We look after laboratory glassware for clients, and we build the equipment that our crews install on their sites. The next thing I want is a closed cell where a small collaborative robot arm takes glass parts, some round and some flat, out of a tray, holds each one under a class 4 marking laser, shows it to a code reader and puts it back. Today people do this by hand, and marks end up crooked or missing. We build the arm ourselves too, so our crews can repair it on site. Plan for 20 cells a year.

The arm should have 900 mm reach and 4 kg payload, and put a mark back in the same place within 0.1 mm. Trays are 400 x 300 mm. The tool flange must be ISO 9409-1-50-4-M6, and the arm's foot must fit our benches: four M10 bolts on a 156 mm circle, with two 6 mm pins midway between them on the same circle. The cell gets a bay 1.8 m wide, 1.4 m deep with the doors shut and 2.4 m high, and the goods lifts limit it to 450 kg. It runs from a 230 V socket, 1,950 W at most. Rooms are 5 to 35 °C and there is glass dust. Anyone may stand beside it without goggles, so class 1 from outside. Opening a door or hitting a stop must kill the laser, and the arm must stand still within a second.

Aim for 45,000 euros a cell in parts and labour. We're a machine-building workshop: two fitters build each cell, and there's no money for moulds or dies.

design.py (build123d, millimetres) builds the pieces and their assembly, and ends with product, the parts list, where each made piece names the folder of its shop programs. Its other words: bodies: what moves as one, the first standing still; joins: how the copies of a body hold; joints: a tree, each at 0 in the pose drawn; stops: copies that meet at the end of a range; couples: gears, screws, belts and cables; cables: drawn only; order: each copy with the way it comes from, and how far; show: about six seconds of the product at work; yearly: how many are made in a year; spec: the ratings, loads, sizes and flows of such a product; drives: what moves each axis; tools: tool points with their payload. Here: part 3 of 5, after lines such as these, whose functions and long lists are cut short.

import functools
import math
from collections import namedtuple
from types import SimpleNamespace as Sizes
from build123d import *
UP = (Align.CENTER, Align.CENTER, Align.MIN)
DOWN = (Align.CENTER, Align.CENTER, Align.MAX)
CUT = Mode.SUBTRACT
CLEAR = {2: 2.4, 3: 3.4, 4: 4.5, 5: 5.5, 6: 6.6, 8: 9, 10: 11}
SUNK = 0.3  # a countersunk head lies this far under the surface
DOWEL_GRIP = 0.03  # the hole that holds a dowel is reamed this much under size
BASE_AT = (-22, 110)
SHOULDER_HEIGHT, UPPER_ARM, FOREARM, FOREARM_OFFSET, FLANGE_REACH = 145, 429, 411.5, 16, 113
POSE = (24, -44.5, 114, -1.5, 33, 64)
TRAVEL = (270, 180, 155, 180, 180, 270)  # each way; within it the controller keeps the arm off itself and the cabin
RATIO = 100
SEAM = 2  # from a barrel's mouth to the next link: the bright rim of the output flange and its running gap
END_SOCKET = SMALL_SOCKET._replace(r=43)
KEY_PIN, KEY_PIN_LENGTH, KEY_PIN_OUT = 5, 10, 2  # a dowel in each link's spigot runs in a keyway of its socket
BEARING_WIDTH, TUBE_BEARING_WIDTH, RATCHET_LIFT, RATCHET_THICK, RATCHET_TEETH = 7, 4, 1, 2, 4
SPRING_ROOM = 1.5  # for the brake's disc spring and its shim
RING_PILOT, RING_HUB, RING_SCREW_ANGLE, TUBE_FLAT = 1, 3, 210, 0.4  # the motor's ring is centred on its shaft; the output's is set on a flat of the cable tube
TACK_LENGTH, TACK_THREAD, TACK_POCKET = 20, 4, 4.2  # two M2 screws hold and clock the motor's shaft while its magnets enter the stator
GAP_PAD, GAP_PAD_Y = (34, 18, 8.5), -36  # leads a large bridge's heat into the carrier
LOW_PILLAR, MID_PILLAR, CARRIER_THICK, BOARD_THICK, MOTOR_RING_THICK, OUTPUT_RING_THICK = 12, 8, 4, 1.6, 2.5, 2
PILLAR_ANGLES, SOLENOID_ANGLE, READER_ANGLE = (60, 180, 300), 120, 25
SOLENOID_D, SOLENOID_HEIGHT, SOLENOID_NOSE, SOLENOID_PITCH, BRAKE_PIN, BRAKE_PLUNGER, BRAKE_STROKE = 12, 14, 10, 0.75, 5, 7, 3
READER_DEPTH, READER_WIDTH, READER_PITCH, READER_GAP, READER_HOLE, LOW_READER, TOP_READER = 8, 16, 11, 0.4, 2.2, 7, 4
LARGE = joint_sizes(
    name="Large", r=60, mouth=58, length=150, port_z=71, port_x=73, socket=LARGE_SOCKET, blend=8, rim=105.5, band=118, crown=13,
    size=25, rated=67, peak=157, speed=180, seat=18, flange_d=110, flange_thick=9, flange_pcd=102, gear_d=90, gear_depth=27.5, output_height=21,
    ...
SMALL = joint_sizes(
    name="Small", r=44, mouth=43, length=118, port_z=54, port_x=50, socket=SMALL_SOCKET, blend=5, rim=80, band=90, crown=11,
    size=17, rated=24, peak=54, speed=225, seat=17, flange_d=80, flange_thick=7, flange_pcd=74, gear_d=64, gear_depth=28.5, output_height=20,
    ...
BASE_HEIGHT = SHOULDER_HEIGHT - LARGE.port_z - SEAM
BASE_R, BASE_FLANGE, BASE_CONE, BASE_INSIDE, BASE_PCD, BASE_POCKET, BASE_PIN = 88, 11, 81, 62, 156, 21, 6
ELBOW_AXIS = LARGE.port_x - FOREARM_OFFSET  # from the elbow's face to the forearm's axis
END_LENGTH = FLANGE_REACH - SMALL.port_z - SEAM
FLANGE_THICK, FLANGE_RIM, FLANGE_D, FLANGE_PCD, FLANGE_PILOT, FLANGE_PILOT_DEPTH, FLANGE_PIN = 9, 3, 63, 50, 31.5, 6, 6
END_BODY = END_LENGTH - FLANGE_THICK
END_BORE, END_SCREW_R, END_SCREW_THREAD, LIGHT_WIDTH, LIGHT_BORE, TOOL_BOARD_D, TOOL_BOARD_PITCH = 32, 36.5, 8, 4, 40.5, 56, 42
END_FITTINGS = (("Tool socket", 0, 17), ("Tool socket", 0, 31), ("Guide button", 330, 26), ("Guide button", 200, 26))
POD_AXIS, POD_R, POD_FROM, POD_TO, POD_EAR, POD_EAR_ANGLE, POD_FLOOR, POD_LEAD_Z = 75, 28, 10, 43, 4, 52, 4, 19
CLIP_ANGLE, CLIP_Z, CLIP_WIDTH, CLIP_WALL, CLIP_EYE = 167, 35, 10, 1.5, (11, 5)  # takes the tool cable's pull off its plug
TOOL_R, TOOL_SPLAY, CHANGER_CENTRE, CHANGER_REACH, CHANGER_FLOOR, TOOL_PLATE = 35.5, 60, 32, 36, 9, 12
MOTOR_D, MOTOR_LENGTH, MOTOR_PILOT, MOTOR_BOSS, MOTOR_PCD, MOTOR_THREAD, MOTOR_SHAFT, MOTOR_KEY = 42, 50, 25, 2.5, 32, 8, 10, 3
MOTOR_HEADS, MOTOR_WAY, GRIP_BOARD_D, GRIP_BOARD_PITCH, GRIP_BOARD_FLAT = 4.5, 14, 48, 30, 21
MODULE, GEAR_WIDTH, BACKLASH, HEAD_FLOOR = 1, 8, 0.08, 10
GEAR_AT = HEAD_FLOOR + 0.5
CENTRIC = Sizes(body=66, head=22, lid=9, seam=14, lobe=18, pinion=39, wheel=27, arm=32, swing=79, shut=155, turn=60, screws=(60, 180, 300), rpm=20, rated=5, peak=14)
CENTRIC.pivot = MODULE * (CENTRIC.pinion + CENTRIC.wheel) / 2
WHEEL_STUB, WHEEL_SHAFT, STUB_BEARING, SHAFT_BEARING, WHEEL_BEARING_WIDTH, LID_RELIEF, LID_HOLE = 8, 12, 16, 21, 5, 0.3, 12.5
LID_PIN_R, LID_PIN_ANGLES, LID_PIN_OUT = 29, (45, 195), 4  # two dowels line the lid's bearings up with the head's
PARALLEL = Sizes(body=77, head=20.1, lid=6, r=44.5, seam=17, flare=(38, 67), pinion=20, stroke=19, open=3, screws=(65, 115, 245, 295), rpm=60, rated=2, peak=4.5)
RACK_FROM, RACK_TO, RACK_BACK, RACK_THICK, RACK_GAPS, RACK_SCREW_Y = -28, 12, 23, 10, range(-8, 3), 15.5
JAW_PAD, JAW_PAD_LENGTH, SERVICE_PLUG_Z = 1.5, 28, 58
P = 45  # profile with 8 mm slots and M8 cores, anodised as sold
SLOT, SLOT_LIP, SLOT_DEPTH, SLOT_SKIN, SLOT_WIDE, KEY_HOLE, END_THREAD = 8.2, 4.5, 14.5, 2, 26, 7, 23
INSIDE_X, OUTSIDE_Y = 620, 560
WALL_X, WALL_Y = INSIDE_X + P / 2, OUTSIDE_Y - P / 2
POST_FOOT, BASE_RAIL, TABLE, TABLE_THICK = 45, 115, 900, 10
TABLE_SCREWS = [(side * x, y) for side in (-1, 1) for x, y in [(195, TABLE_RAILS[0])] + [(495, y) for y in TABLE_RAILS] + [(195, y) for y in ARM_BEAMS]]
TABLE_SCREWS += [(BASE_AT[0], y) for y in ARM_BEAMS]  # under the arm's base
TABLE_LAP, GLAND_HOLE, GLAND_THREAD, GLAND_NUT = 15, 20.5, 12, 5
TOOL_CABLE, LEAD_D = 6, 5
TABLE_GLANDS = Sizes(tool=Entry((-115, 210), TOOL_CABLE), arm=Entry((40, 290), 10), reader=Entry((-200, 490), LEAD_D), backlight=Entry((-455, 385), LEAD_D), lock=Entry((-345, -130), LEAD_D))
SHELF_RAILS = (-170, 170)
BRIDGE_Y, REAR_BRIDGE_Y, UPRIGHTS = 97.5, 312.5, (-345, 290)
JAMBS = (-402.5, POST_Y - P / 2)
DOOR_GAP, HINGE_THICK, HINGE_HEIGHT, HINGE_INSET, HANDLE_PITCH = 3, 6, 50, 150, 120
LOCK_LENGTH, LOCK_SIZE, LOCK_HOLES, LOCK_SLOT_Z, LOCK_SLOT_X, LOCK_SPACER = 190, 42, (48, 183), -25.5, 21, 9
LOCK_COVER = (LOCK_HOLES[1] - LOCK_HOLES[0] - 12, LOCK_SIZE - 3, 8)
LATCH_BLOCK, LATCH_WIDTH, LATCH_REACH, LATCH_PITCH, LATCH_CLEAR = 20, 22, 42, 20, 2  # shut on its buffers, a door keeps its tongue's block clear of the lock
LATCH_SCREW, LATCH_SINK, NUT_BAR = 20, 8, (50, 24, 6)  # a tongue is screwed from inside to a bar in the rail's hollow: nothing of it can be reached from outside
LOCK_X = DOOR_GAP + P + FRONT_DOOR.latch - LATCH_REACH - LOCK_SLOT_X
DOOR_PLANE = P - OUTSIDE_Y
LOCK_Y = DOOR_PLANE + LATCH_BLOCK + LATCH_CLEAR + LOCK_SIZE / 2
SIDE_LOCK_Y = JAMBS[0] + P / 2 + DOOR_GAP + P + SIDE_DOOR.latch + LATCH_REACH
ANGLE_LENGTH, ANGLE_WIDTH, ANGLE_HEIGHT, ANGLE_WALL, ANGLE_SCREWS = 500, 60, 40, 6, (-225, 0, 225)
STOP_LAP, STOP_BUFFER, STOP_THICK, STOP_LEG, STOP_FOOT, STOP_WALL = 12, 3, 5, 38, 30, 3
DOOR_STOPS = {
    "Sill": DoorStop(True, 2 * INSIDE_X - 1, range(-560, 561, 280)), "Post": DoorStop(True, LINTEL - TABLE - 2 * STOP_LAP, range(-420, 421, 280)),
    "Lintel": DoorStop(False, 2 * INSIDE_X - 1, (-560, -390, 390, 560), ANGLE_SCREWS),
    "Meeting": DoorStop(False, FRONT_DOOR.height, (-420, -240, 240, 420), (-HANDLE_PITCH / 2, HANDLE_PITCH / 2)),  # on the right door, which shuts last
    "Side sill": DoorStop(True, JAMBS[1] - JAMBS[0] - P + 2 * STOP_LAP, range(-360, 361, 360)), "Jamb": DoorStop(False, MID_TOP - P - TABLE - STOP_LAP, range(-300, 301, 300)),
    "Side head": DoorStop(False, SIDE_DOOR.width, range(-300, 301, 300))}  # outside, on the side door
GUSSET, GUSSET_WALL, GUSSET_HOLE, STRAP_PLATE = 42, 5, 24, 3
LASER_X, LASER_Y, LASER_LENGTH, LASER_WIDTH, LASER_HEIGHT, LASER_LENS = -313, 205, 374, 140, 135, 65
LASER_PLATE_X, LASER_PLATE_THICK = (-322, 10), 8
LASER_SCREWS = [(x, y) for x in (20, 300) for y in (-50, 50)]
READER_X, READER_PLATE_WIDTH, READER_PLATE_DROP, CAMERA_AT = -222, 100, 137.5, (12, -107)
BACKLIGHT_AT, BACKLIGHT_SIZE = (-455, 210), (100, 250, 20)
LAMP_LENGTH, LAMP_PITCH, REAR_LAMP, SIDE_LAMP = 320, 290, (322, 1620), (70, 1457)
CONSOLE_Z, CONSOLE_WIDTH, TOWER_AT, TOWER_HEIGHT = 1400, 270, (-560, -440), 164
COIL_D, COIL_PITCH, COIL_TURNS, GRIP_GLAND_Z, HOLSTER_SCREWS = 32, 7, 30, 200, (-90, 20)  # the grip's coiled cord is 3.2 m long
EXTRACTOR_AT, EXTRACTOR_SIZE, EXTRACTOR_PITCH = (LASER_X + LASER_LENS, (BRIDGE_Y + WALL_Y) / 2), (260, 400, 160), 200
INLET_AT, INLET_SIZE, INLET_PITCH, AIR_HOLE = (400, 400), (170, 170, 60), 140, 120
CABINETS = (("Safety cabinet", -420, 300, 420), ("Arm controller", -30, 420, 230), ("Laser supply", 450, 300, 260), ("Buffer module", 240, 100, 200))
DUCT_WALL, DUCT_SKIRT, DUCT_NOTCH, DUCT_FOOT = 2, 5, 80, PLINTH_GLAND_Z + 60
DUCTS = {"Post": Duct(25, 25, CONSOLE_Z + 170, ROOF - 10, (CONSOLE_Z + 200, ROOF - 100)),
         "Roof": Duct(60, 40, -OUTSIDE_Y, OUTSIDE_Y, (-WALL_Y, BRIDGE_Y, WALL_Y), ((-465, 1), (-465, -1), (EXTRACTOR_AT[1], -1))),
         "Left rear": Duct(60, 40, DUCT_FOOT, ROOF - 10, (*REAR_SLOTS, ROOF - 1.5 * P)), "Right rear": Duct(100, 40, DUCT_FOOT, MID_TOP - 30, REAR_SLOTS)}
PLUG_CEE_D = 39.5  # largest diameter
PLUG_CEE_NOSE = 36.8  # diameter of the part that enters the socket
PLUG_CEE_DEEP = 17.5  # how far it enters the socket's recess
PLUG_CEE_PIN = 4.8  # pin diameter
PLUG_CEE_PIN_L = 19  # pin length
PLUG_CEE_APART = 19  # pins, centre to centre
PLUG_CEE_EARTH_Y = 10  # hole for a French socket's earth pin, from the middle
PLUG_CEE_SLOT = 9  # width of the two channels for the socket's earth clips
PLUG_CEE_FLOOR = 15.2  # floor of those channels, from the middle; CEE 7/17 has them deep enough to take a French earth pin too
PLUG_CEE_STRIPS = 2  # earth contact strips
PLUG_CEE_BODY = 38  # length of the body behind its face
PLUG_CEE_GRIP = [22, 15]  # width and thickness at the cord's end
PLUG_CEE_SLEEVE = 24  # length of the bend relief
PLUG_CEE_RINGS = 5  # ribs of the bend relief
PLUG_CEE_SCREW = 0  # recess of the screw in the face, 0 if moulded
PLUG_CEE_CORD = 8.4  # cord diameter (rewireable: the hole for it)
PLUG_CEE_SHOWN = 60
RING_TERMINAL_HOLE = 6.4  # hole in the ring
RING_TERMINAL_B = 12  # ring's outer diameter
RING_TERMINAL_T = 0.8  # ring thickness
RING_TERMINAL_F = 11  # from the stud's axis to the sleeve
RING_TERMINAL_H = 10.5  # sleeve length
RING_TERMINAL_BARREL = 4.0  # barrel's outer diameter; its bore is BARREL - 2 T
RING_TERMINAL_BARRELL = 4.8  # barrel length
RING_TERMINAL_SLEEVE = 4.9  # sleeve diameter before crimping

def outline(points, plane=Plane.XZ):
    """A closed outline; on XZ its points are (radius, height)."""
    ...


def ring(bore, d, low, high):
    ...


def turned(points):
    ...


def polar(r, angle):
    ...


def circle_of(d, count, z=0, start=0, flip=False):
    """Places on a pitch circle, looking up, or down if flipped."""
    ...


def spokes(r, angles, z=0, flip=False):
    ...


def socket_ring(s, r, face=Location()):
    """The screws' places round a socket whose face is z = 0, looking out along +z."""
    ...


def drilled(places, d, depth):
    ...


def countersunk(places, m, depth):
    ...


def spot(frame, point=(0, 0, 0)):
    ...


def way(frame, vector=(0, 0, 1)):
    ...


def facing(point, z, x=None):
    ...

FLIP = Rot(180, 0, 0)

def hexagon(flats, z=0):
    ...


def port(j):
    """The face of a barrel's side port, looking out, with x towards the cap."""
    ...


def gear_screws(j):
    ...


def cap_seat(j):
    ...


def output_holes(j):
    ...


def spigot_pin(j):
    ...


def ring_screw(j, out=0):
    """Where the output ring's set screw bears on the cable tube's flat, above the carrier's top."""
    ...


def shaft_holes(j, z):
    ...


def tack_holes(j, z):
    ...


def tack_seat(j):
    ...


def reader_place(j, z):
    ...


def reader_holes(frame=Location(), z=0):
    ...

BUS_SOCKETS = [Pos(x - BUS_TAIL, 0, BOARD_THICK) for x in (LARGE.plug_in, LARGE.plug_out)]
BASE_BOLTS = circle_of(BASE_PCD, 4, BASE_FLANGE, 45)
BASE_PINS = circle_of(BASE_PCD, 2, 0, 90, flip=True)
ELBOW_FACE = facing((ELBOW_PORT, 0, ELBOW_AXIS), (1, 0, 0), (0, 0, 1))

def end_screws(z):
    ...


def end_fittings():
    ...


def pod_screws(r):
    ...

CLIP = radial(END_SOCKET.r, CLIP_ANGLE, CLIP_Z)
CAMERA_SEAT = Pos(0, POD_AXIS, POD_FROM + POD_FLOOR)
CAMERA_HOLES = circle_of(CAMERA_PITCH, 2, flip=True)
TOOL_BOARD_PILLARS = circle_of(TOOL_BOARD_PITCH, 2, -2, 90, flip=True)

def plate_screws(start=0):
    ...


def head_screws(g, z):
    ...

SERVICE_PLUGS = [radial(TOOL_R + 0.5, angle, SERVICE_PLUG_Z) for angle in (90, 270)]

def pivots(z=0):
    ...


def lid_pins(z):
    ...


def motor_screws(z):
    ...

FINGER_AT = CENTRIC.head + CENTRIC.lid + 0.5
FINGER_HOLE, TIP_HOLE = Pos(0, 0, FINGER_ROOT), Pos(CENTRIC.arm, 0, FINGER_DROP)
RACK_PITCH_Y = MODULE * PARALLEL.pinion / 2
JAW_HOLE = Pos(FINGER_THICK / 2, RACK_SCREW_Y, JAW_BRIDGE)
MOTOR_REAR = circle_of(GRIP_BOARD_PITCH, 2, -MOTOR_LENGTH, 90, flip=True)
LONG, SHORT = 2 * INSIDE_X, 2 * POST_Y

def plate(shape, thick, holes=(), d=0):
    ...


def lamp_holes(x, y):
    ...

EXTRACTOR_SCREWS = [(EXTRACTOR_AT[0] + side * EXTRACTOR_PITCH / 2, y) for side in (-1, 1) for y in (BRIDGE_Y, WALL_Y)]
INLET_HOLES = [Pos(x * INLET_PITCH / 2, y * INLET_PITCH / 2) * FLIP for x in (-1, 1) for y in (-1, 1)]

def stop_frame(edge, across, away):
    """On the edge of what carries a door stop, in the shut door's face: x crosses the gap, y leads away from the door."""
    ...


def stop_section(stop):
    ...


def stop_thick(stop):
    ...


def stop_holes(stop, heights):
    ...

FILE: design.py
def door_stop(name):
    stop = DOOR_STOPS[name]
    with BuildPart() as part:
        extrude(outline(stop_section(stop), Plane.XY), stop.length / 2, both=True)
        drilled(stop_holes(stop, [*stop.screws, *stop.shared]), CLEAR[6], stop_thick(stop))
    return part.part


def stop_buffer(name):
    with BuildPart() as strip:
        with Locations((DOOR_GAP, 0)):
            Box(STOP_LAP - DOOR_GAP, STOP_BUFFER, DOOR_STOPS[name].length, align=(Align.MIN, Align.MIN, Align.CENTER))
    return strip.part


def make_sill_stop():
    return door_stop("Sill")


def make_post_stop():
    return door_stop("Post")


def make_lintel_stop():
    return door_stop("Lintel")


def make_meeting_stop():
    return door_stop("Meeting")


def make_side_sill_stop():
    return door_stop("Side sill")


def make_jamb_stop():
    return door_stop("Jamb")


def make_side_head_stop():
    return door_stop("Side head")


BASE = Pos(*BASE_AT, TABLE)
SILLS = {"Sill": stop_frame((0, DOOR_PLANE, TABLE), (0, 0, 1), (0, 1, 0)), "Side sill": stop_frame((-INSIDE_X, sum(JAMBS) / 2, TABLE), (0, 0, 1), (1, 0, 0))}
SILL_SCREWS = [at * p for name, at in SILLS.items() for p in stop_holes(DOOR_STOPS[name], DOOR_STOPS[name].screws)]
SIDE_LOCK = Pos(LATCH_BLOCK + LATCH_CLEAR - INSIDE_X, SIDE_LOCK_Y, TABLE + LOCK_SPACER + LOCK_SIZE)
BACKLIGHT = Pos(*BACKLIGHT_AT, TABLE)
BACKLIGHT_HOLES = [Pos(0, y, 0) * FLIP for y in (-100, 100)]


def on_table(places):
    return [Pos(p.position.X, p.position.Y, TABLE_THICK) for p in places]


TABLE_HOLES = Sizes(bolts=on_table([BASE * p for p in BASE_BOLTS]), pins=on_table([BASE * p for p in BASE_PINS]), lock=on_table([SIDE_LOCK * Pos(x, 0) for x in LOCK_HOLES]),
                    backlight=on_table([BACKLIGHT * p for p in BACKLIGHT_HOLES]), sills=on_table(SILL_SCREWS), screws=[Pos(x, y, TABLE_THICK) for x, y in TABLE_SCREWS],
                    glands=[Pos(*e.at, TABLE_THICK) for e in vars(TABLE_GLANDS).values()])


def table_blank():
    with BuildSketch() as blank:
        with Locations((0, -TABLE_LAP / 2 - 0.25)):
            RectangleRounded(LONG - 1, 2 * (OUTSIDE_Y - P) + TABLE_LAP - 0.5, 3)
    return blank.sketch


def make_table_plate():
    with BuildPart() as table:
        extrude(table_blank(), TABLE_THICK)
        drilled(TABLE_HOLES.bolts, 10, TABLE_THICK)
        drilled(TABLE_HOLES.glands, 20, TABLE_THICK)
        drilled(TABLE_HOLES.pins, BASE_PIN - DOWEL_GRIP, TABLE_THICK)
        drilled(TABLE_HOLES.lock, 5, TABLE_THICK)
        drilled(TABLE_HOLES.sills, 6, TABLE_THICK)
        drilled(TABLE_HOLES.backlight, CLEAR[6], TABLE_THICK)
        countersunk(TABLE_HOLES.screws, 6, TABLE_THICK)
    return table.part


def make_joining_plate():
    with BuildSketch() as shape:
        RectangleRounded(40, 85, 4)
    return plate(shape.sketch, STRAP_PLATE, [(0, -P / 2), (0, P / 2)], CLEAR[6])


LASER_PLATE_SCREWS = [(x, y) for x in (LASER_PLATE_X[0] + 22, LASER_PLATE_X[1] - 22) for y in (BRIDGE_Y, REAR_BRIDGE_Y)]


def make_laser_plate():
    with BuildPart() as part:
        with BuildSketch():
            with Locations((sum(LASER_PLATE_X) / 2 - LASER_X, 0)):
                RectangleRounded(LASER_PLATE_X[1] - LASER_PLATE_X[0], REAR_BRIDGE_Y - BRIDGE_Y + P, 4)
            with Locations((LASER_LENS, 0)):
                Circle(36, mode=CUT)
        extrude(amount=LASER_PLATE_THICK)
        holes = LASER_SCREWS + [(x - LASER_X, y - LASER_Y) for x, y in LASER_PLATE_SCREWS]
        drilled([Pos(x, y, LASER_PLATE_THICK) for x, y in holes], CLEAR[6], LASER_PLATE_THICK)
    return part.part


READER_SCREWS, CAMERA_SCREWS = [(-30, 0), (30, 0)], [(CAMERA_AT[0], CAMERA_AT[1] + z) for z in (-12, 22)]


def make_reader_plate():
    with BuildSketch() as shape:
        with Locations((0, (15 - READER_PLATE_DROP) / 2)):
            RectangleRounded(READER_PLATE_WIDTH, READER_PLATE_DROP + 15, 3)
    return plate(shape.sketch, STRAP_PLATE, READER_SCREWS + CAMERA_SCREWS, CLEAR[6])


ANGLE_HOLES = [facing((x, ANGLE_WALL, P / 2), (0, 1, 0)) for x in ANGLE_SCREWS]
ANGLE_THREADS = [Pos(side * (LOCK_X + x), LOCK_Y - DOOR_PLANE - STOP_THICK, 0) * FLIP for side in (-1, 1) for x in LOCK_HOLES]


def make_lock_angle():
    with BuildPart() as angle:
        section = [(0, 0), (ANGLE_WIDTH, 0), (ANGLE_WIDTH, ANGLE_WALL), (ANGLE_WALL, ANGLE_WALL), (ANGLE_WALL, ANGLE_HEIGHT), (0, ANGLE_HEIGHT)]
        extrude(outline(section, Plane.YZ), ANGLE_LENGTH / 2, both=True)
        drilled(ANGLE_HOLES, CLEAR[6], ANGLE_WALL)
        drilled(ANGLE_THREADS, 5, ANGLE_WALL)
    return angle.part


NUT_BAR_HOLES = [(side * LATCH_PITCH / 2, 0) for side in (-1, 1)]


def make_nut_bar():
    with BuildSketch() as shape:
        RectangleRounded(*NUT_BAR[:2], 3)
    return plate(shape.sketch, NUT_BAR[2], NUT_BAR_HOLES, 6)


def make_lock_spacer():
    return turned(ring(5.3, 10, 0, LOCK_SPACER))


# ---------------------------------------------------------------- bought units of the cabin
def make_foot():
    with BuildPart() as foot:
        revolve(outline([(0, 0), (25, 0), (25, 4), (10, 15), (5, 15), (5, 74), (0, 74)]), Axis.Z)
        extrude(hexagon(13, 18), 6)
    return foot.part

def make_gusset():
    with BuildPart() as gusset:
        extrude(outline([(0, 0), (GUSSET, 0), (GUSSET, GUSSET_WALL + 1), (GUSSET_WALL + 1, GUSSET), (0, GUSSET)], Plane.XY), 20, both=True)
        with Locations((GUSSET_WALL, GUSSET_WALL)):
            Box(GUSSET, GUSSET, 33, align=(Align.MIN, Align.MIN, Align.CENTER), mode=CUT)
        drilled([facing((GUSSET_HOLE, GUSSET_WALL, 0), (0, 1, 0)), facing((GUSSET_WALL, GUSSET_HOLE, 0), (1, 0, 0))], CLEAR[6], GUSSET_WALL)
    return gusset.part


HINGE_HOLE = (P + DOOR_GAP) / 2


def hinge_leaf(side, up):
    """Half of a lift-off hinge. It lies on y = 0 at that side of the pin; two ribs key it into the profile's slot."""
    with BuildPart() as leaf:
        with Locations((side * 25, -HINGE_THICK / 2)):
            Box(37, HINGE_THICK, HINGE_HEIGHT)
        with Locations((0, -HINGE_THICK, side * up * HINGE_HEIGHT / 4)):
            Cylinder(HINGE_THICK - 0.2, HINGE_HEIGHT / 2)  # knuckle
            with Locations((side * 4, HINGE_THICK / 2 - 0.2)):
                Box(8, HINGE_THICK - 0.4, HINGE_HEIGHT / 2)
        with Locations(*[(side * HINGE_HOLE, 1, z) for z in (-18, 18)]):
            Box(SLOT - 0.2, 2, 8)
        countersunk([facing((side * HINGE_HOLE, -HINGE_THICK, 0), (0, -1, 0))], 6, HINGE_THICK)
        with Locations((0, -HINGE_THICK)):
            Cylinder(3 if side < 0 else 3.03, HINGE_HEIGHT - (8 if side < 0 else 6), mode=Mode.ADD if side < 0 else CUT)
    return leaf.part


def make_left_hinge_pin_leaf():
    return hinge_leaf(-1, 1)


def make_left_hinge_door_leaf():
    return hinge_leaf(1, 1)


def make_right_hinge_pin_leaf():
    return hinge_leaf(-1, -1)


def make_right_hinge_door_leaf():
    return hinge_leaf(1, -1)


def make_door_handle():
    with BuildPart() as handle:
        with BuildSketch(Plane.XZ) as side:
            Rectangle(HANDLE_PITCH + 20, 42, align=(Align.CENTER, Align.MIN))
            fillet(side.vertices().group_by(Axis.Y)[-1], 18)
            RectangleRounded(HANDLE_PITCH - 20, 60, 8, mode=CUT)
        extrude(amount=11, both=True)
        feet = circle_of(HANDLE_PITCH, 2, 42)
        drilled(feet, 11.5, 36)
        drilled(feet, CLEAR[6], 42)
    return handle.part


def make_guard_lock():
    """Head at x = 0, gland at the far end; it hangs under z = 0. The head takes the tongue from its end or either side."""
    with BuildPart() as lock:
        Box(LOCK_LENGTH, LOCK_SIZE, LOCK_SIZE, align=(Align.MIN, Align.CENTER, Align.MAX))
        chamfer(lock.edges().filter_by(Axis.X), 1.5)
        with Locations((LOCK_SIZE + 1, 0, -LOCK_SIZE / 2)):
            Box(1, LOCK_SIZE, LOCK_SIZE, mode=CUT)
            Box(1, LOCK_SIZE - 3, LOCK_SIZE - 3)  # joint between head and case
        with Locations((LOCK_SLOT_X, 0, LOCK_SLOT_Z)):
            Box(26, LOCK_SIZE, 5, mode=CUT)
            Box(2 * LOCK_SLOT_X, 26, 5, mode=CUT)
        with Locations(facing((LOCK_LENGTH, 0, -LOCK_SIZE / 2), (1, 0, 0))):
            add(turned([(0, 0), (12, 0), (12, 5), (10, 5), (10, 14), (6, 20), (0, 20)]))
        drilled([Pos(x, 0, 0) for x in LOCK_HOLES], 5.3, LOCK_SIZE)
    return lock.part


def make_guard_lock_cover():
    length, width, height = LOCK_COVER
    with BuildPart() as cover:
        with Locations((sum(LOCK_HOLES) / 2, 0, -LOCK_SIZE)):
            Box(length, width, height, align=DOWN)
        fillet(cover.edges().group_by(Axis.Z)[0], 2)
        face = Pos(sum(LOCK_HOLES) / 2, 0, -LOCK_SIZE - height) * FLIP
        drilled([face * Pos(x * (length / 2 - 6), y * (width / 2 - 6)) for x in (-1, 1) for y in (-1, 1)], 6, 1.5)  # sunk screws
        release = face * Pos(16 - length / 2, 0)
        drilled([release], 15, 2)
        with Locations(release * Pos(0, 0, 0.5)):
            Cylinder(5.5, 2.5, align=DOWN)  # manual release
            Box(8, 1.5, 1.5, align=DOWN, mode=CUT)
        with Locations(face * Pos(length / 2 - 22, 0)):
            Box(8, 16, 0.6, align=DOWN, mode=CUT)  # window of its lamps
    return cover.part


TONGUE_HOLES = [Pos(-k * LATCH_PITCH, 0, LATCH_BLOCK) for k in range(2)]


def make_lock_tongue():
    with BuildPart() as tongue:
        with Locations(((LATCH_REACH - LATCH_PITCH) / 2 + 3, 0, 0)):
            Box(LATCH_REACH + LATCH_PITCH + 26, LATCH_WIDTH, LATCH_BLOCK, align=UP)
        chamfer(tongue.edges().filter_by(Axis.Z), 2)
        with Locations((LATCH_REACH, 0, LATCH_BLOCK)):
            Box(15, 4, 26, align=UP)
        drilled(TONGUE_HOLES, 11.5, LATCH_SINK)
        drilled(TONGUE_HOLES, CLEAR[6], LATCH_BLOCK)
    return tongue.part


LASER_TRIGGER = facing((27, -LASER_WIDTH / 2 - 10, 65), (0, -1, 0), (1, 0, 0))


def make_laser():
    """Scan head with its lens at the left, tube and cooler behind it, leads at the right."""
    with BuildPart() as laser:
        Box(LASER_LENGTH, LASER_WIDTH, LASER_HEIGHT, align=(Align.MIN, Align.CENTER, Align.MIN))
        chamfer(laser.edges().filter_by(Axis.X), 6)
        with Locations((LASER_LENGTH, 0, 14)):
            Box(135, 100, 62, align=(Align.MIN, Align.CENTER, Align.MIN))
            with Locations((82, 0, 0)):
                Box(74, 110, 114, align=UP)
        with Locations(facing((LASER_LENGTH, -20, 112), (1, 0, 0))):
            Cylinder(7, 50, align=UP)
        with Locations(facing((LASER_LENGTH + 135, 0, 45), (1, 0, 0))):
            Cone(28, 12, 70, align=UP)
        with Locations((LASER_LENS, 0, 0)):
            add(turned([(0, 0), (0, -24), (24, -24), (24, -28), (28, -28), (28, -16), (33, -16), (33, 0)]))
        with Locations((2 * LASER_LENS, 0, LASER_HEIGHT / 2)):
            Box(2, LASER_WIDTH, LASER_HEIGHT, mode=CUT)
            Box(2, LASER_WIDTH - 14, LASER_HEIGHT - 14)  # joint between scan head and tube
        with Locations(*[(x, y, z) for x in (200, 300) for y in (-LASER_WIDTH / 2, LASER_WIDTH / 2) for z in range(30, 110, 15)]):
            Box(80, 6, 5, mode=CUT)  # vents
        drilled([facing((x, side * LASER_WIDTH / 2, z), (0, side, 0)) for side in (-1, 1) for x in range(80, 120, 18) for z in range(35, 110, 22)], 7, 1.5)  # sunk screws of the scan head
        drilled([facing((x, side * LASER_WIDTH / 2, z), (0, side, 0)) for side in (-1, 1) for x in (LASER_LENGTH - 24, LASER_LENGTH - 8) for z in range(35, 90, 22)], 7, 1.5)  # and of the tube's end
        with Locations(LASER_TRIGGER):
            Box(22, 12, 10, align=DOWN)  # plug of the pointer's and the reader's leads
        with Locations(facing((0, -40, 100), (-1, 0, 0))):
            add(turned([(0, 0), (9, 0), (9, 5), (7, 5), (7, 14), (0, 14)]))  # capped service socket
        drilled([Pos(x, y, 0) * FLIP for x, y in LASER_SCREWS], 6, 12)
    return laser.part


def make_code_reader():
    with BuildPart() as reader:
        with Locations((0, 5, 0)):
            Box(38, 56, 30, align=UP)
        fillet(reader.edges().filter_by(Axis.Z), 8)
        with Locations((0, 0, 30)):
            add(turned([(0, 0), (18, 0), (18, 26), (14, 26), (14, 22), (0, 22)]))
        drilled([Pos(x - CAMERA_AT[0], y - CAMERA_AT[1], 0) * FLIP for x, y in CAMERA_SCREWS], 6, 14)
    return reader.part


def make_lamp():
    with BuildPart() as lamp:
        Box(LAMP_LENGTH, 32, 14, align=UP)
        with Locations(*[(side * (LAMP_LENGTH / 2 - 11), 0, 0) for side in (-1, 1)]):
            Box(22, 36, 32, align=UP)  # end caps
        add(make_lamp_diffuser(), mode=CUT)  # they hold the diffuser's ends
        drilled([Pos(x, y, 0) * FLIP for x, y in lamp_holes(0, 0)], 6, 12)
    return lamp.part


def make_lamp_diffuser():
    with BuildPart() as diffuser:
        with Locations((0, 0, 14)):
            Cylinder(15, LAMP_LENGTH - 36, rotation=(0, 90, 0))
        split(bisect_by=Plane.XY.offset(14))
    return diffuser.part


def make_backlight():
    with BuildPart() as case:
        Box(*BACKLIGHT_SIZE, align=UP)
        with Locations((0, 0, BACKLIGHT_SIZE[2])):
            Box(BACKLIGHT_SIZE[0] - 6, BACKLIGHT_SIZE[1] - 6, 3, align=DOWN, mode=CUT)
        drilled(BACKLIGHT_HOLES, 6, 12)
    return case.part


def make_backlight_face():
    with BuildPart() as face:
        with Locations((0, 0, BACKLIGHT_SIZE[2])):
            Box(BACKLIGHT_SIZE[0] - 6, BACKLIGHT_SIZE[1] - 6, 3, align=DOWN)
    return face.part


def slot_box(length, width, height, holes=(0,)):
    """A case that lies on a slot along x, held by sunk M6 screws."""
    with BuildPart() as case:
        Box(length, width, height, align=UP)
        fillet(case.edges().filter_by(Axis.Z), 3)
        tops = [Pos(x, 0, height) for x in holes]
        drilled(tops, 11.5, height - 5)
        drilled(tops, CLEAR[6], height)
    return case.part


def make_flat_sensor():
    return slot_box(50, 30, 14)


def make_part_sensor():
    with BuildPart() as sensor:
        add(slot_box(46, 24, 22))
        with Locations((-14, 0, 22)):
            Cylinder(8, 18, align=UP)
    return sensor.part


def make_terminal_box():
    return slot_box(34, 34, 30)


def make_cable_duct():
    return slot_box(130, 30, 30)


CLAMP_SCREW, CLAMP_EYE = -10, (10, 0, 8)


def make_cable_clamp():
    with BuildPart() as clamp:
        add(slot_box(40, 20, 14, [CLAMP_SCREW]))
        with Locations(CLAMP_EYE):
            Cylinder(LEAD_D / 2, 20, rotation=(90, 0, 0), mode=CUT)
    return clamp.part


def duct_channel(name):
    """Lies along x on z = 0."""
    duct = DUCTS[name]
    with BuildPart() as channel:
        with BuildSketch(Plane.YZ.offset(duct.start)):
            Rectangle(duct.width, duct.height - DUCT_WALL, align=(Align.CENTER, Align.MIN))
            with Locations((0, DUCT_WALL)):
                Rectangle(duct.width - 2 * DUCT_WALL, duct.height, align=(Align.CENTER, Align.MIN), mode=CUT)
        extrude(amount=duct.end - duct.start)
        drilled([Pos(x, 0, DUCT_WALL) for x in duct.screws], CLEAR[6], DUCT_WALL)
        for x, side in duct.notches:
            with Locations((x, side * duct.width / 2, DUCT_WALL)):
                Box(DUCT_NOTCH, 2 * DUCT_WALL, duct.height / 2, align=UP, mode=CUT)
    return channel.part


def duct_lid(name):
    duct = DUCTS[name]
    with BuildPart() as lid:
        with BuildSketch(Plane.YZ.offset(duct.start)):
            with Locations((0, duct.height)):
                Rectangle(duct.width + 2 * DUCT_WALL, DUCT_WALL + DUCT_SKIRT, align=(Align.CENTER, Align.MAX))
            Rectangle(duct.width, duct.height - DUCT_WALL, align=(Align.CENTER, Align.MIN), mode=CUT)
        extrude(amount=duct.end - duct.start)
    return lid.part


def make_sensor_hub():
    with BuildPart() as hub:
        add(slot_box(52, 96, 30))
        with Locations((0, 0, 30)), GridLocations(30, 22, 2, 4):
            Cylinder(7, 12, align=UP)  # M12 ports
    return hub.part


CABINET_DEPTH = 300


def cabinet(width, height):
    with BuildPart() as case:
        Box(width, CABINET_DEPTH, height, align=UP)
        Box(width, SHELF_RAILS[1] - SHELF_RAILS[0] + 30, 3, align=UP)  # foot
        drilled([Pos(0, y, 3) for y in SHELF_RAILS], CLEAR[6], 3)
        with Locations(*[(0, CABINET_DEPTH / 2, z) for z in range(60, 160, 20)]):
            Box(0.7 * width, 6, 6, mode=CUT)  # vents
    return case.part


def make_safety_cabinet():
    return cabinet(*CABINETS[0][2:])


def make_arm_controller():
    return cabinet(*CABINETS[1][2:])


def make_laser_supply():
    return cabinet(*CABINETS[2][2:])


def make_buffer_module():
    return cabinet(*CABINETS[3][2:])


STOP_THREAD, STOP_BODY = 14, 40  # M22 x 1
STOP_BUTTON = facing((-70, 35, CONSOLE_WIDTH - 45), (0, 1, 0))
CONSOLE_LEADS = [facing((126, side * 3, 15), (1, 0, 0)) for side in (-1, 1)]
CONSOLE_SCREWS = (-135, 135)


def make_operator_console():
    """Stands out along z from the left front post; x is up. It faces the side door, where the cell is loaded, and no door swings over it."""
    with BuildPart() as console:
        Box(240, 70, CONSOLE_WIDTH, align=UP)
        fillet(console.edges().filter_by(Axis.Z), 6)
        Box(300, 40, 5, align=UP)  # foot
        drilled([Pos(x, 0, 5) for x in CONSOLE_SCREWS], CLEAR[6], 5)
        with Locations((35, 35, CONSOLE_WIDTH / 2)):
            Box(135, 4, 220, mode=CUT)  # screen
        with Locations((0, -12, CONSOLE_WIDTH / 2)):
            Box(210, 38, CONSOLE_WIDTH - 16, mode=CUT)  # room for the leads
        drilled([STOP_BUTTON], 22, STOP_BODY)
        with Locations(facing((120, 0, 15), (1, 0, 0))):
            Cylinder(8, 6, align=UP)  # gland for both leads
        drilled(CONSOLE_LEADS, LEAD_D, 22)
        with Locations(*[facing((-70, 35, z), (0, 1, 0)) for z in (50, 100, 150)]):
            Cylinder(14, 8, align=UP)  # key switch, reset and start
    return console.part


def make_stop_button():
    return turned([(0, -STOP_BODY), (10, -STOP_BODY), (10, -STOP_THREAD), (11, -STOP_THREAD), (11, 0), (15, 0), (15, 10), (9, 10), (9, 18), (20, 18), (20, 26), (12, 32), (0, 32)])


def make_stop_button_nut():
    with BuildPart() as nut:
        extrude(hexagon(27), GLAND_NUT)
        Hole(11)
    return nut.part


GRIP_CORD, GRIP_STOP = facing((-190, 0, 32), (1, 0, 0)), facing((55, 0, 32), (1, 0, 0))
HOLSTER_HOLES = [Pos(x, 0) * FLIP for x in HOLSTER_SCREWS]


def make_enabling_grip():
    """Hand-held, with a display, keys and its own stop button; drawn in one with its holster, x up"""
    with BuildPart() as grip:
        with BuildSketch(Plane.XY.offset(14)):
            RectangleRounded(110, 90, 12)
        extrude(amount=36)
        with Locations((20, 0, 50)):
            Box(44, 66, 2, mode=CUT)  # display
        with Locations((-27, 0, 50)), GridLocations(16, 18, 2, 4):
            Box(11, 13, 1, align=UP)  # keys
        with Locations(GRIP_CORD):
            add(turned([(0, 0), (6, 0), (12, 25), (18, 35), (18, 140), (0, 140)]))
        with Locations((-100, 0, 48)):
            Box(55, 14, 8)  # enabling switch
        with Locations((sum(HOLSTER_SCREWS) / 2, 0)):
            Box(HOLSTER_SCREWS[1] - HOLSTER_SCREWS[0] + 30, 40, 14, align=UP)  # holster
        drilled([GRIP_STOP], 22, STOP_BODY)
        drilled([GRIP_CORD * FLIP], LEAD_D, GRIP_STOP.position.X - GRIP_CORD.position.X)
        drilled(HOLSTER_HOLES, 6, 12)
    return grip.part


def make_extractor():
    """Stands on the roof, over the bridge beam and the rear beam; its filter drawer opens to the right."""
    width, depth, height = EXTRACTOR_SIZE
    with BuildPart() as case:
        Box(*EXTRACTOR_SIZE, align=UP)
        Box(width, WALL_Y - BRIDGE_Y + 30, 3, align=UP)  # foot
        drilled([Pos(x - EXTRACTOR_AT[0], y - EXTRACTOR_AT[1], 3) for x, y in EXTRACTOR_SCREWS], CLEAR[6], 3)
        drilled([FLIP], AIR_HOLE, 40)  # intake
        with Locations(*[(0, depth / 2, z) for z in range(40, 140, 15)]):
            Box(width - 60, 12, 7, mode=CUT)  # outlet
        with Locations((width / 2, 0, height / 2)):
            Box(4, depth - 80, height - 40)
    return case.part


def make_air_inlet():
    """Its baffles pass air, but no light."""
    width, _, height = INLET_SIZE
    with BuildPart() as hood:
        Box(*INLET_SIZE, align=UP)
        drilled([FLIP], AIR_HOLE, 20)
        with Locations(*[(side * width / 2, 0, z) for side in (-1, 1) for z in range(25, height - 5, 12)]):
            Box(12, width - 30, 7, mode=CUT)  # louvres
        drilled(INLET_HOLES, 6, 12)
    return hood.part


def make_signal_tower():
    with BuildPart() as tower:
        revolve(outline([(0, -GLAND_THREAD), (10, -GLAND_THREAD), (10, 0), (25, 0), (25, 12), (20, 20), (20, TOWER_HEIGHT - 4), (16, TOWER_HEIGHT), (0, TOWER_HEIGHT)]), Axis.Z)
        for z in (50, 85, 120):
            revolve(outline(ring(38, 42, z, z + 2)), Axis.Z, mode=CUT)
    return tower.part


def gland_ways(d, count):
    return [polar(0.62 * d * (count > 1), 90 + 360 * k / count) for k in range(count)]


def make_gland(d, count=1):
    """Its dome squeezes a rubber insert round that many leads."""
    with BuildPart() as gland:
        revolve(outline([(0, -GLAND_THREAD), (10, -GLAND_THREAD), (10, 1), (11, 1), (11, 20), (7, 26), (0, 26)]), Axis.Z)
        extrude(hexagon(26), 5)
        with Locations(*gland_ways(d, count)):
            Hole(d / 2)
    return gland.part


def gland_name(entry):
    return f"Cable gland {entry.d}" + f" x{entry.count}" * (entry.count > 1)


def make_plug_cee_plug():
    top = PLUG_CEE_BODY + PLUG_CEE_SLEEVE
    with BuildPart() as plug:
        with BuildSketch():
            Circle(PLUG_CEE_NOSE / 2)
            with Locations((-PLUG_CEE_NOSE / 2, 0), (PLUG_CEE_NOSE / 2, 0)):
                Rectangle(5, 5.4, mode=Mode.SUBTRACT)  # grooves for the socket's guide ribs
            with Locations((0, PLUG_CEE_FLOOR + 10), (0, -PLUG_CEE_FLOOR - 10)):
                Rectangle(PLUG_CEE_SLOT, 20, mode=Mode.SUBTRACT)  # channels for its earth clips
        extrude(amount=PLUG_CEE_DEEP)
        with Locations((0, PLUG_CEE_EARTH_Y, 8)):
            Cylinder(2.6, 16, mode=Mode.SUBTRACT)  # takes a French socket's earth pin
        with Locations((0, 0, PLUG_CEE_DEEP + 2)):
            Cylinder(PLUG_CEE_D / 2, 4)
        with BuildSketch(Plane.XY.offset(PLUG_CEE_DEEP + 4)):
            Circle(PLUG_CEE_D / 2)
        with BuildSketch(Plane.XY.offset(PLUG_CEE_BODY)):
            RectangleRounded(*PLUG_CEE_GRIP, 6)
        loft()
        with Locations((0, 0, PLUG_CEE_BODY + PLUG_CEE_SLEEVE / 2)):
            Cylinder(PLUG_CEE_CORD / 2 + 1, PLUG_CEE_SLEEVE)
        for k in range(PLUG_CEE_RINGS):
            with Locations((0, 0, PLUG_CEE_BODY + (k + 0.5) * PLUG_CEE_SLEEVE / PLUG_CEE_RINGS)):
                Cylinder(PLUG_CEE_CORD / 2 + 3 - 0.3 * k, 0.6 * PLUG_CEE_SLEEVE / PLUG_CEE_RINGS)
        with Locations((0, 0, top - 6)):
            Cylinder(PLUG_CEE_CORD / 2, 12, mode=Mode.SUBTRACT)
        if PLUG_CEE_SHOWN:
            with Locations((0, 0, top - 12)):
                Cylinder(PLUG_CEE_CORD / 2, PLUG_CEE_SHOWN + 12, align=(Align.CENTER, Align.CENTER, Align.MIN))
        if PLUG_CEE_SCREW:
            with Locations((0, 0, 1.5)):
                Cylinder(PLUG_CEE_SCREW / 2, 3, mode=Mode.SUBTRACT)
            with Locations((0, 0, 2.2)):
                Cylinder(PLUG_CEE_SCREW / 2 - 0.5, 2)
            with Locations((0, 0, 1.5)):
                Box(PLUG_CEE_SCREW - 1, 1, 0.8, mode=Mode.SUBTRACT)
    return plug.part


def make_plug_cee_contacts():
    with BuildPart() as contacts:
        with Locations((-PLUG_CEE_APART / 2, 0, -PLUG_CEE_PIN_L / 2), (PLUG_CEE_APART / 2, 0, -PLUG_CEE_PIN_L / 2)):
            Cylinder(PLUG_CEE_PIN / 2, PLUG_CEE_PIN_L)
        fillet(contacts.edges().group_by(Axis.Z)[0], PLUG_CEE_PIN * 0.35)
        for side in (-1, 1)[:PLUG_CEE_STRIPS]:  # earth strips, in the channels
            with Locations((0, side * (PLUG_CEE_FLOOR + 0.4), PLUG_CEE_DEEP / 2 + 0.5)):
                Box(5, 0.8, PLUG_CEE_DEEP - 1)
    return contacts.part


def make_ring_terminal_terminal():
    with BuildPart() as terminal:
        with BuildSketch():
            Circle(RING_TERMINAL_B / 2)
            with Locations((RING_TERMINAL_F / 2 - 0.1, 0)):
                Rectangle(RING_TERMINAL_F - 0.2, 0.85 * RING_TERMINAL_BARREL)  # the neck, which runs into the barrel
            Circle(RING_TERMINAL_HOLE / 2, mode=Mode.SUBTRACT)
        extrude(amount=RING_TERMINAL_T)
        with BuildSketch(Plane.YZ.offset(RING_TERMINAL_F - 0.8)):
            with Locations((0, RING_TERMINAL_BARREL / 2)):
                Circle(RING_TERMINAL_BARREL / 2)
                Circle(RING_TERMINAL_BARREL / 2 - RING_TERMINAL_T, mode=Mode.SUBTRACT)
        extrude(amount=RING_TERMINAL_BARRELL)
    return terminal.part


def make_ring_terminal_sleeve():
    with BuildPart() as sleeve:
        with BuildSketch(Plane.YZ.offset(RING_TERMINAL_F)):
            with Locations((0, RING_TERMINAL_BARREL / 2)):
                Circle(RING_TERMINAL_SLEEVE / 2)
                Circle(RING_TERMINAL_BARREL / 2 + 0.03, mode=Mode.SUBTRACT)
        extrude(amount=RING_TERMINAL_H)
        fillet(sleeve.edges().filter_by(GeomType.CIRCLE).group_by(Axis.X)[-1].sort_by(SortBy.RADIUS)[-1], 0.2)
    return sleeve.part


def make_gland_nut():
    with BuildPart() as nut:
        extrude(hexagon(26), GLAND_NUT)
        Hole(10)
    return nut.part


# ---------------------------------------------------------------- putting it together
# The screws of arm, grippers and lock tongues go in with medium threadlocker. "glue" on a round seat is retaining compound.
PLACES, BODIES, JOINS, ORDER, JOINTS, STOPS, COUPLES, DRIVES, CABLES = {}, {"frame": []}, [], [], [], [], [], [], []
WORLD = Location()
STANDARDS = {"Cap": "ISO4762", "Button": "ISO7380", "Countersunk": "ISO10642", "Set": "ISO4026"}


def put(piece, place, body="frame"):
    """Places a copy on a body, and gives its name."""
    PLACES.setdefault(piece, []).append(place)
    name = f"{piece}-{len(PLACES[piece])}"
    BODIES.setdefault(body, []).append(name)
    return name


def join(how, *pairs):
    JOINS.extend([a, b, how] for a, b in pairs)


def step(names, frame=WORLD, side=(0, 0, 1), travel=60):
    return {"put": [names] if isinstance(names, str) else list(names), "from": way(frame, side), "travel": travel}


def group(name, first, *steps):
    ORDER.append({"group": name, "steps": [{"put": [first] if isinstance(first, str) else list(first)}, *steps]})
    return "@" + name


def each(piece, places, body="frame", travel=30):
    """Steps that bring copies in along their own axes; those that lie alike go in together."""
    ways = {}
    for place in places:
        ways.setdefault(tuple(way(place)), []).append(put(piece, place, body))
    return [{"put": names, "from": list(side), "travel": travel} for side, names in ways.items()]


def screws(head, m, length, places, body="frame", on=WORLD, sunk=0):
    """sunk: how deep the head lies in its pocket."""
    sink = SUNK * (head == "Countersunk")
    return each(f"{head} screw M{m}x{length}", [on * p * Pos(0, 0, -sink) for p in places], body, length + sunk + 3)


def socket_screws(s, face, body):
    return screws("Countersunk", s.m, s.length, socket_ring(s, s.r, face), body)


def pressed_pins(places, out, into, body):
    """Dowels that stand so far out of those places."""
    steps = each(f"Dowel {KEY_PIN}x{KEY_PIN_LENGTH}", [p * Pos(0, 0, out - KEY_PIN_LENGTH) for p in places], body, KEY_PIN_LENGTH + 2)
    join("press", *[(pin, into) for s in steps for pin in s["put"]])
    return steps


def bearing(name, place, outer_body, inner_body):
    return put(f"{name} outer ring", place, outer_body), put(f"{name} inner ring", place, inner_body)


def hinge(name, on, moves, frame, limits=None, axis=(0, 0, 1)):
    JOINTS.append({"name": name, "type": "hinge", "on": on, "moves": moves, "at": spot(frame), "axis": way(frame, axis), **({"range": limits} if limits else {})})


# ---- the arm's frames: barrels (z towards the cap, x towards the port) and output flanges
def beyond_port(j):
    return port(j) * Pos(0, 0, SEAM)


H1 = BASE * Pos(0, 0, BASE_HEIGHT + SEAM) * Rot(0, 0, POSE[0])
OUT1 = BASE * Pos(0, 0, BASE_HEIGHT + SEAM)
OUT2 = H1 * beyond_port(LARGE)
H2 = OUT2 * Rot(0, 0, POSE[1])
UPPER = H2 * port(LARGE)
H3 = H2 * Pos(UPPER_ARM, 0, 0) * Rot(0, 0, 180)
OUT3 = H2 * Pos(UPPER_ARM, 0, 0) * Rot(0, 0, POSE[2])
ELBOW = OUT3 * Pos(0, 0, -SEAM) * FLIP
FORE = ELBOW * ELBOW_FACE
H4 = ELBOW * Pos(FOREARM, 0, ELBOW_AXIS - SMALL.port_z) * Rot(0, 0, 180)
OUT4 = H4 * Rot(0, 0, -POSE[3])
H5 = OUT4 * beyond_port(SMALL).inverse()
OUT5 = H5 * Rot(0, 0, POSE[4])
H6 = OUT5 * beyond_port(SMALL).inverse()
OUT6 = H6 * Rot(0, 0, POSE[5])
END = OUT6 * Pos(0, 0, -SEAM) * FLIP
CHANGER = END * Pos(0, 0, END_LENGTH)
LINKS = ("frame", "shoulder", "upper arm", "forearm", "wrist 1", "wrist 2", "hand")
# name, size, barrel, its link, output flange, its link
AXES = (("base", LARGE, H1, LINKS[1], OUT1, LINKS[0]), ("shoulder", LARGE, H2, LINKS[2], OUT2, LINKS[1]), ("elbow", LARGE, H3, LINKS[2], OUT3, LINKS[3]),
        ("wrist 1", SMALL, H4, LINKS[3], OUT4, LINKS[4]), ("wrist 2", SMALL, H5, LINKS[4], OUT5, LINKS[5]), ("wrist 3", SMALL, H6, LINKS[5], OUT6, LINKS[6]))
BACK = (0, 0, -1)


def joint_module(k):
    """One joint, built aside; gives its group, and the steps that close it."""
    name, j, h, link, out, next_link = AXES[k]
    fast, latch = f"{name} rotor", f"{name} brake pin"
    own = lambda piece, body=link, z=0, frame=h: put(f"{j.name} {piece}", frame * Pos(0, 0, z), body)
    housing, stack, coils = own("barrel"), own("stator"), own("windings")
    outer, inner = bearing(f"{j.name} motor bearing", h * Pos(0, 0, j.wall_at), link, fast)
    case, output, drive = own("reducer case"), own("reducer output", next_link, frame=out), own("reducer input", fast)
    shaft, magnets = own("motor shaft", fast), own("rotor", fast)
    flange, tube, seal = own("output flange", next_link, frame=out), own("cable tube", next_link, frame=out), own("output seal")
    plate_, (tube_outer, tube_inner) = own("carrier", z=j.carrier_at), bearing(f"{j.name} tube bearing", h * Pos(0, 0, j.carrier_at), link, next_link)
    coil_at = h * Pos(*polar(j.pin_r, SOLENOID_ANGLE), j.carrier_top)
    solenoid, pin = put("Brake solenoid", coil_at, link), put("Brake pin", coil_at, latch)
    out_ring = own("output encoder ring", next_link, j.carrier_top, out)
    pillars = lambda length, z: each(f"Pillar {length}", [h * p for p in spokes(j.pillar_r, PILLAR_ANGLES, z)], link, 15)
    join("glue", (stack, housing), (magnets, shaft), (tube, flange), (tube_outer, plate_))
    join("press", (seal, housing))
    spring = put(f"{'Shoulder' if name == 'shoulder' else j.name} disc spring", h * Pos(0, 0, j.shaft_end - SPRING_ROOM), fast)
    pads = [put("Gap pad", h * Pos(0, GAP_PAD_Y, j.carrier_top + MID_PILLAR / 2), link)] if j is LARGE else []
    join("glue", *[(pad, plate_) for pad in pads])
    board, plugging = own("drive board", z=j.board_at), []
    if j is LARGE:
        sockets, bus = ([put(piece, h * Pos(0, 0, j.board_at) * p, link) for p in BUS_SOCKETS] for piece in ("Bus socket", "Bus plug"))
        join("solder", *[(socket, board) for socket in sockets])
        join("press", *zip(bus, sockets))
        board, plugging = group(f"{name} board", board, step(sockets, h, travel=10)), [step(bus, h, travel=45)]
    turning = group(f"{name} rotor", shaft, step(magnets, h))
    gearing = group(f"{name} gearing", [case, output, drive], step(turning, h), *screws("Cap", 2, TACK_LENGTH, tack_holes(j, tack_seat(j)), fast, h, j.shaft_end - tack_seat(j)))
    hub = group(f"{name} flange", flange, *pressed_pins([out * spigot_pin(j)], KEY_PIN_OUT, flange, next_link), step(tube, h, BACK, j.length))
    deck = group(f"{name} carrier", plate_, step([tube_outer, tube_inner], h), step([solenoid, pin], h), *[step(pad, h) for pad in pads],
                 step(put("Motor encoder head", h * reader_place(j, j.carrier_at), link), h, BACK), step(put("Output encoder head", h * reader_place(j, j.carrier_top), link), h),
                 *screws("Cap", 2, 12, reader_holes(reader_place(j, j.carrier_top), TOP_READER), link, h))
    module = group(
        f"{name} joint", housing, step(own("wave washer", z=j.wall_at + BEARING_WIDTH), h, BACK, 95), step([outer, inner], h, BACK, 90), step([stack, coils], h, BACK, 80), step(gearing, h, BACK, 95),
        *screws("Cap", j.m, j.flange_screw, [p * Pos(0, 0, j.flange_thick) for p in gear_screws(j)], link, h), step(seal, h, BACK, 20),
        step(own("friction ring", fast), h), step(own("ratchet", fast, j.ratchet_at), h), step(spring, h), step(own("brake shim", fast, j.shaft_end - j.shim_thick), h),
        step(own("motor encoder ring", fast, j.shaft_end), h), *screws("Cap", 3, j.shaft_screw, shaft_holes(j, j.shaft_end + MOTOR_RING_THICK), fast, h),
        step(hub, h, BACK, j.length), *screws("Cap", j.m, j.output_screw, output_holes(j), next_link, out),
        *pillars(LOW_PILLAR, j.wall_end), step(deck, h), step(out_ring, h), *screws("Set", 2, RING_HUB, [ring_screw(j, RING_HUB)], next_link, out * Pos(0, 0, j.carrier_top)),
        *pillars(MID_PILLAR, j.carrier_top), step(board, h), *pillars(j.top_pillar, j.board_top))
    rim, foam = own("cap band"), own("cap gasket")
    join("glue", (foam, rim))
    closing = [*plugging, step(group(f"{name} band", rim, step(foam, h, BACK, 70)), h, travel=70), step(own("cap"), h, travel=70),
               *screws("Button", 3, 8, spokes(j.pillar_r, PILLAR_ANGLES, cap_seat(j)), link, h, 12)]
    sense = -1 if k == 3 else 1
    hinge(name, LINKS[k], LINKS[k + 1], h, [-TRAVEL[k] - POSE[k], TRAVEL[k] - POSE[k]], (0, 0, sense))
    hinge(fast, link, fast, h)
    COUPLES.append({"follows": fast, "drive": name, "ratio": RATIO * (sense if link == LINKS[k + 1] else -sense), "between": [drive, output], "unit": True})
    DRIVES.append({"joint": name, "by": [stack, magnets], "rated": j.rated, "peak": j.peak, "speed": j.speed, "brake": True})
    JOINTS.append({"name": latch, "type": "slide", "on": link, "moves": latch, "at": spot(coil_at), "axis": way(h, BACK), "range": [0, BRAKE_STROKE]})
    STOPS.extend({"joint": latch, "at": at, "between": [pin, solenoid]} for at in (0, BRAKE_STROKE))
    DRIVES.append({"joint": latch, "by": [solenoid, pin], "rated": 2, "peak": 4, "speed": 150})
    return module, closing

def gripper(name, g, face, turn):
    """What both grippers share: tool plate, body, head, motor, pinion and board."""
    label, body = name.capitalize(), face * Pos(0, 0, TOOL_PLATE) * Rot(0, 0, turn)
    head_at, wheel = body * Pos(0, 0, g.body), f"{name} pinion"
    spin = -CENTRIC.swing * CENTRIC.wheel / CENTRIC.pinion if g is CENTRIC else -math.degrees(PARALLEL.open / RACK_PITCH_Y)
    head, motor, shaft = put(f"{label} head", head_at, "hand"), put(f"{label} motor", head_at, "hand"), put(f"{label} motor shaft", head_at * Rot(0, 0, spin), wheel)
    gear = put(f"{label} pinion", head_at * Pos(0, 0, GEAR_AT) * Rot(0, 0, spin), wheel)
    join("glue", (gear, shaft))
    steps = [step([motor, shaft], head_at, BACK), *screws("Cap", 4, 12, motor_screws(HEAD_FLOOR - MOTOR_HEADS), "hand", head_at), step(gear, head_at),
             *each("Pillar 5", [head_at * p for p in MOTOR_REAR], "hand"), step(put("Gripper board", head_at * Pos(0, 0, -MOTOR_LENGTH - 5) * FLIP, "hand"), head_at, BACK),
             *screws("Button", 3, 5, [p * Pos(0, 0, 5 + BOARD_THICK) for p in MOTOR_REAR], "hand", head_at), step(put(f"{label} body", body, "hand"), head_at, BACK, 80)]
    lid = put(f"{label} lid", head_at * Pos(0, 0, g.head), "hand")
    back = [step(put("Tool plate", face, "hand"), face, BACK), *screws("Cap", 4, 16, [p * Pos(0, 0, -5) for p in plate_screws()], "hand", face)]
    return Sizes(at=head_at, head=head, motor=[motor, shaft], gear=gear, lid=lid, first=steps, last=back)


def centric_gripper(face):
    g, ratio = gripper("centric", CENTRIC, face, CENTRIC.turn), CENTRIC.pinion / CENTRIC.wheel
    hinge("three fingers", "hand", "centric pinion", g.at, [round(-CENTRIC.swing / ratio, 1), round((CENTRIC.shut - CENTRIC.swing) / ratio, 1)], BACK)
    DRIVES.append({"joint": "three fingers", "by": g.motor, "rated": CENTRIC.rated, "peak": CENTRIC.peak, "speed": 6 * CENTRIC.rpm, "brake": True})
    stubs, wheels, uppers, fingers = [], [], [], []
    for k, pivot in enumerate(pivots()):
        name, at = f"finger {k + 1}", g.at * pivot * Rot(0, 0, CENTRIC.swing)
        wheel = put("Finger wheel", at, name)
        low, high = bearing("Wheel bearing", at * Pos(0, 0, HEAD_FLOOR - WHEEL_BEARING_WIDTH), "hand", name), bearing("Finger bearing", at * Pos(0, 0, CENTRIC.head), "hand", name)
        join("glue", (low[0], g.head), (high[0], g.lid))
        root = at * Pos(0, 0, FINGER_AT)
        stubs.append(step(low, g.at))
        wheels.append(step(wheel, g.at))
        uppers.append(step(high, g.at, BACK))
        fingers += [step(put("Finger", root, name), g.at), *screws("Button", 4, 12, [FINGER_HOLE], name, root), *each("Fingertip", [root * TIP_HOLE], name)]
        hinge(name, "hand", name, at)
        COUPLES.append({"follows": name, "drive": "three fingers", "ratio": ratio, "between": [wheel, g.gear]})
    lid, pins = group("centric lid", g.lid, *uppers), pressed_pins([g.at * p for p in lid_pins(CENTRIC.head)], LID_PIN_OUT, g.head, "hand")
    return group("centric gripper", g.head, *pins, *g.first, *stubs, *wheels, step(lid, g.at), *screws("Cap", 4, 35, head_screws(CENTRIC, CENTRIC.head + CENTRIC.lid - 4.5), "hand", g.at), *fingers, *g.last)


def parallel_gripper(face):
    g, per_degree = gripper("parallel", PARALLEL, face, 0), math.radians(RACK_PITCH_Y)
    hinge("two fingers", "hand", "parallel pinion", g.at, [-PARALLEL.open / per_degree, (PARALLEL.stroke - PARALLEL.open) / per_degree], BACK)
    DRIVES.append({"joint": "two fingers", "by": g.motor, "rated": PARALLEL.rated, "peak": PARALLEL.peak, "speed": 6 * PARALLEL.rpm, "brake": True})
    racks, jaws = [], []
    for k in range(2):
        name, at = f"jaw {k + 1}", g.at * Rot(0, 0, 180 * k) * Pos(PARALLEL.open, 0, HEAD_FLOOR)
        rack, root = put("Rack", at, name), at * Pos(JAW_PAD, 0, RACK_THICK)
        jaw, pad = put("Jaw", root, name), put("Jaw pad", root, name)
        join("glue", (pad, jaw))
        racks.append(rack)
        jaws += [step(group(name, jaw, step(pad, root, (-1, 0, 0))), g.at), *screws("Cap", 4, 20, [JAW_HOLE], name, root)]
        JOINTS.append({"name": name, "type": "slide", "on": "hand", "moves": name, "at": spot(at), "axis": way(at, (1, 0, 0)), "range": [-PARALLEL.open, PARALLEL.stroke - PARALLEL.open]})
        COUPLES.append({"follows": name, "drive": "two fingers", "ratio": per_degree, "between": [rack, g.gear]})
    return group("parallel gripper", g.head, *g.first, step(racks, g.at), step(g.lid, g.at), *screws("Button", 4, 35, head_screws(PARALLEL, PARALLEL.head + PARALLEL.lid), "hand", g.at), *jaws,
                 *screws("Set", 5, 6, SERVICE_PLUGS, "hand", g.at * Pos(0, 0, -PARALLEL.body)), *g.last)


def end_module():
    face = END * Pos(0, 0, END_BODY)
    board_at = face * Pos(0, 0, -2 - 5) * FLIP
    front = group("tool flange", put("Tool flange", face, "hand"), *each("Pillar 5", [face * p for p in TOOL_BOARD_PILLARS], "hand"), step(put("Tool board", board_at, "hand"), face, BACK),
                  *screws("Button", 3, 5, [p * Pos(0, 0, 5 + BOARD_THICK) for p in TOOL_BOARD_PILLARS], "hand", face))
    fittings = [s for (piece, _, _), p in zip(END_FITTINGS, end_fittings()) for s in each(piece, [END * p], "hand")]
    body, light = put("End module", END, "hand"), put("Light ring", face * Pos(0, 0, -LIGHT_WIDTH), "hand")
    join("glue", (light, body))
    seat = END * CAMERA_SEAT
    pod = group("camera", put("Camera pod", END, "hand"), step(put("Wrist camera", seat, "hand"), seat), *screws("Button", 3, 8, [p * Pos(0, 0, POD_FLOOR) for p in CAMERA_HOLES], "hand", seat))
    fittings += [step(pod, END, (0, 1, 0)), *screws("Button", 4, 12, pod_screws(END_SOCKET.r + POD_EAR), "hand", END)]
    fittings += [*each("Cable clip", [END * CLIP], "hand"), *screws("Button", 4, 12, [CLIP * Pos(0, 0, CLIP_WALL)], "hand", END)]
    return group("end module", body, *fittings, step(light, END), step(front, END), *screws("Countersunk", 3, 10, end_screws(FLANGE_RIM), "hand", face))
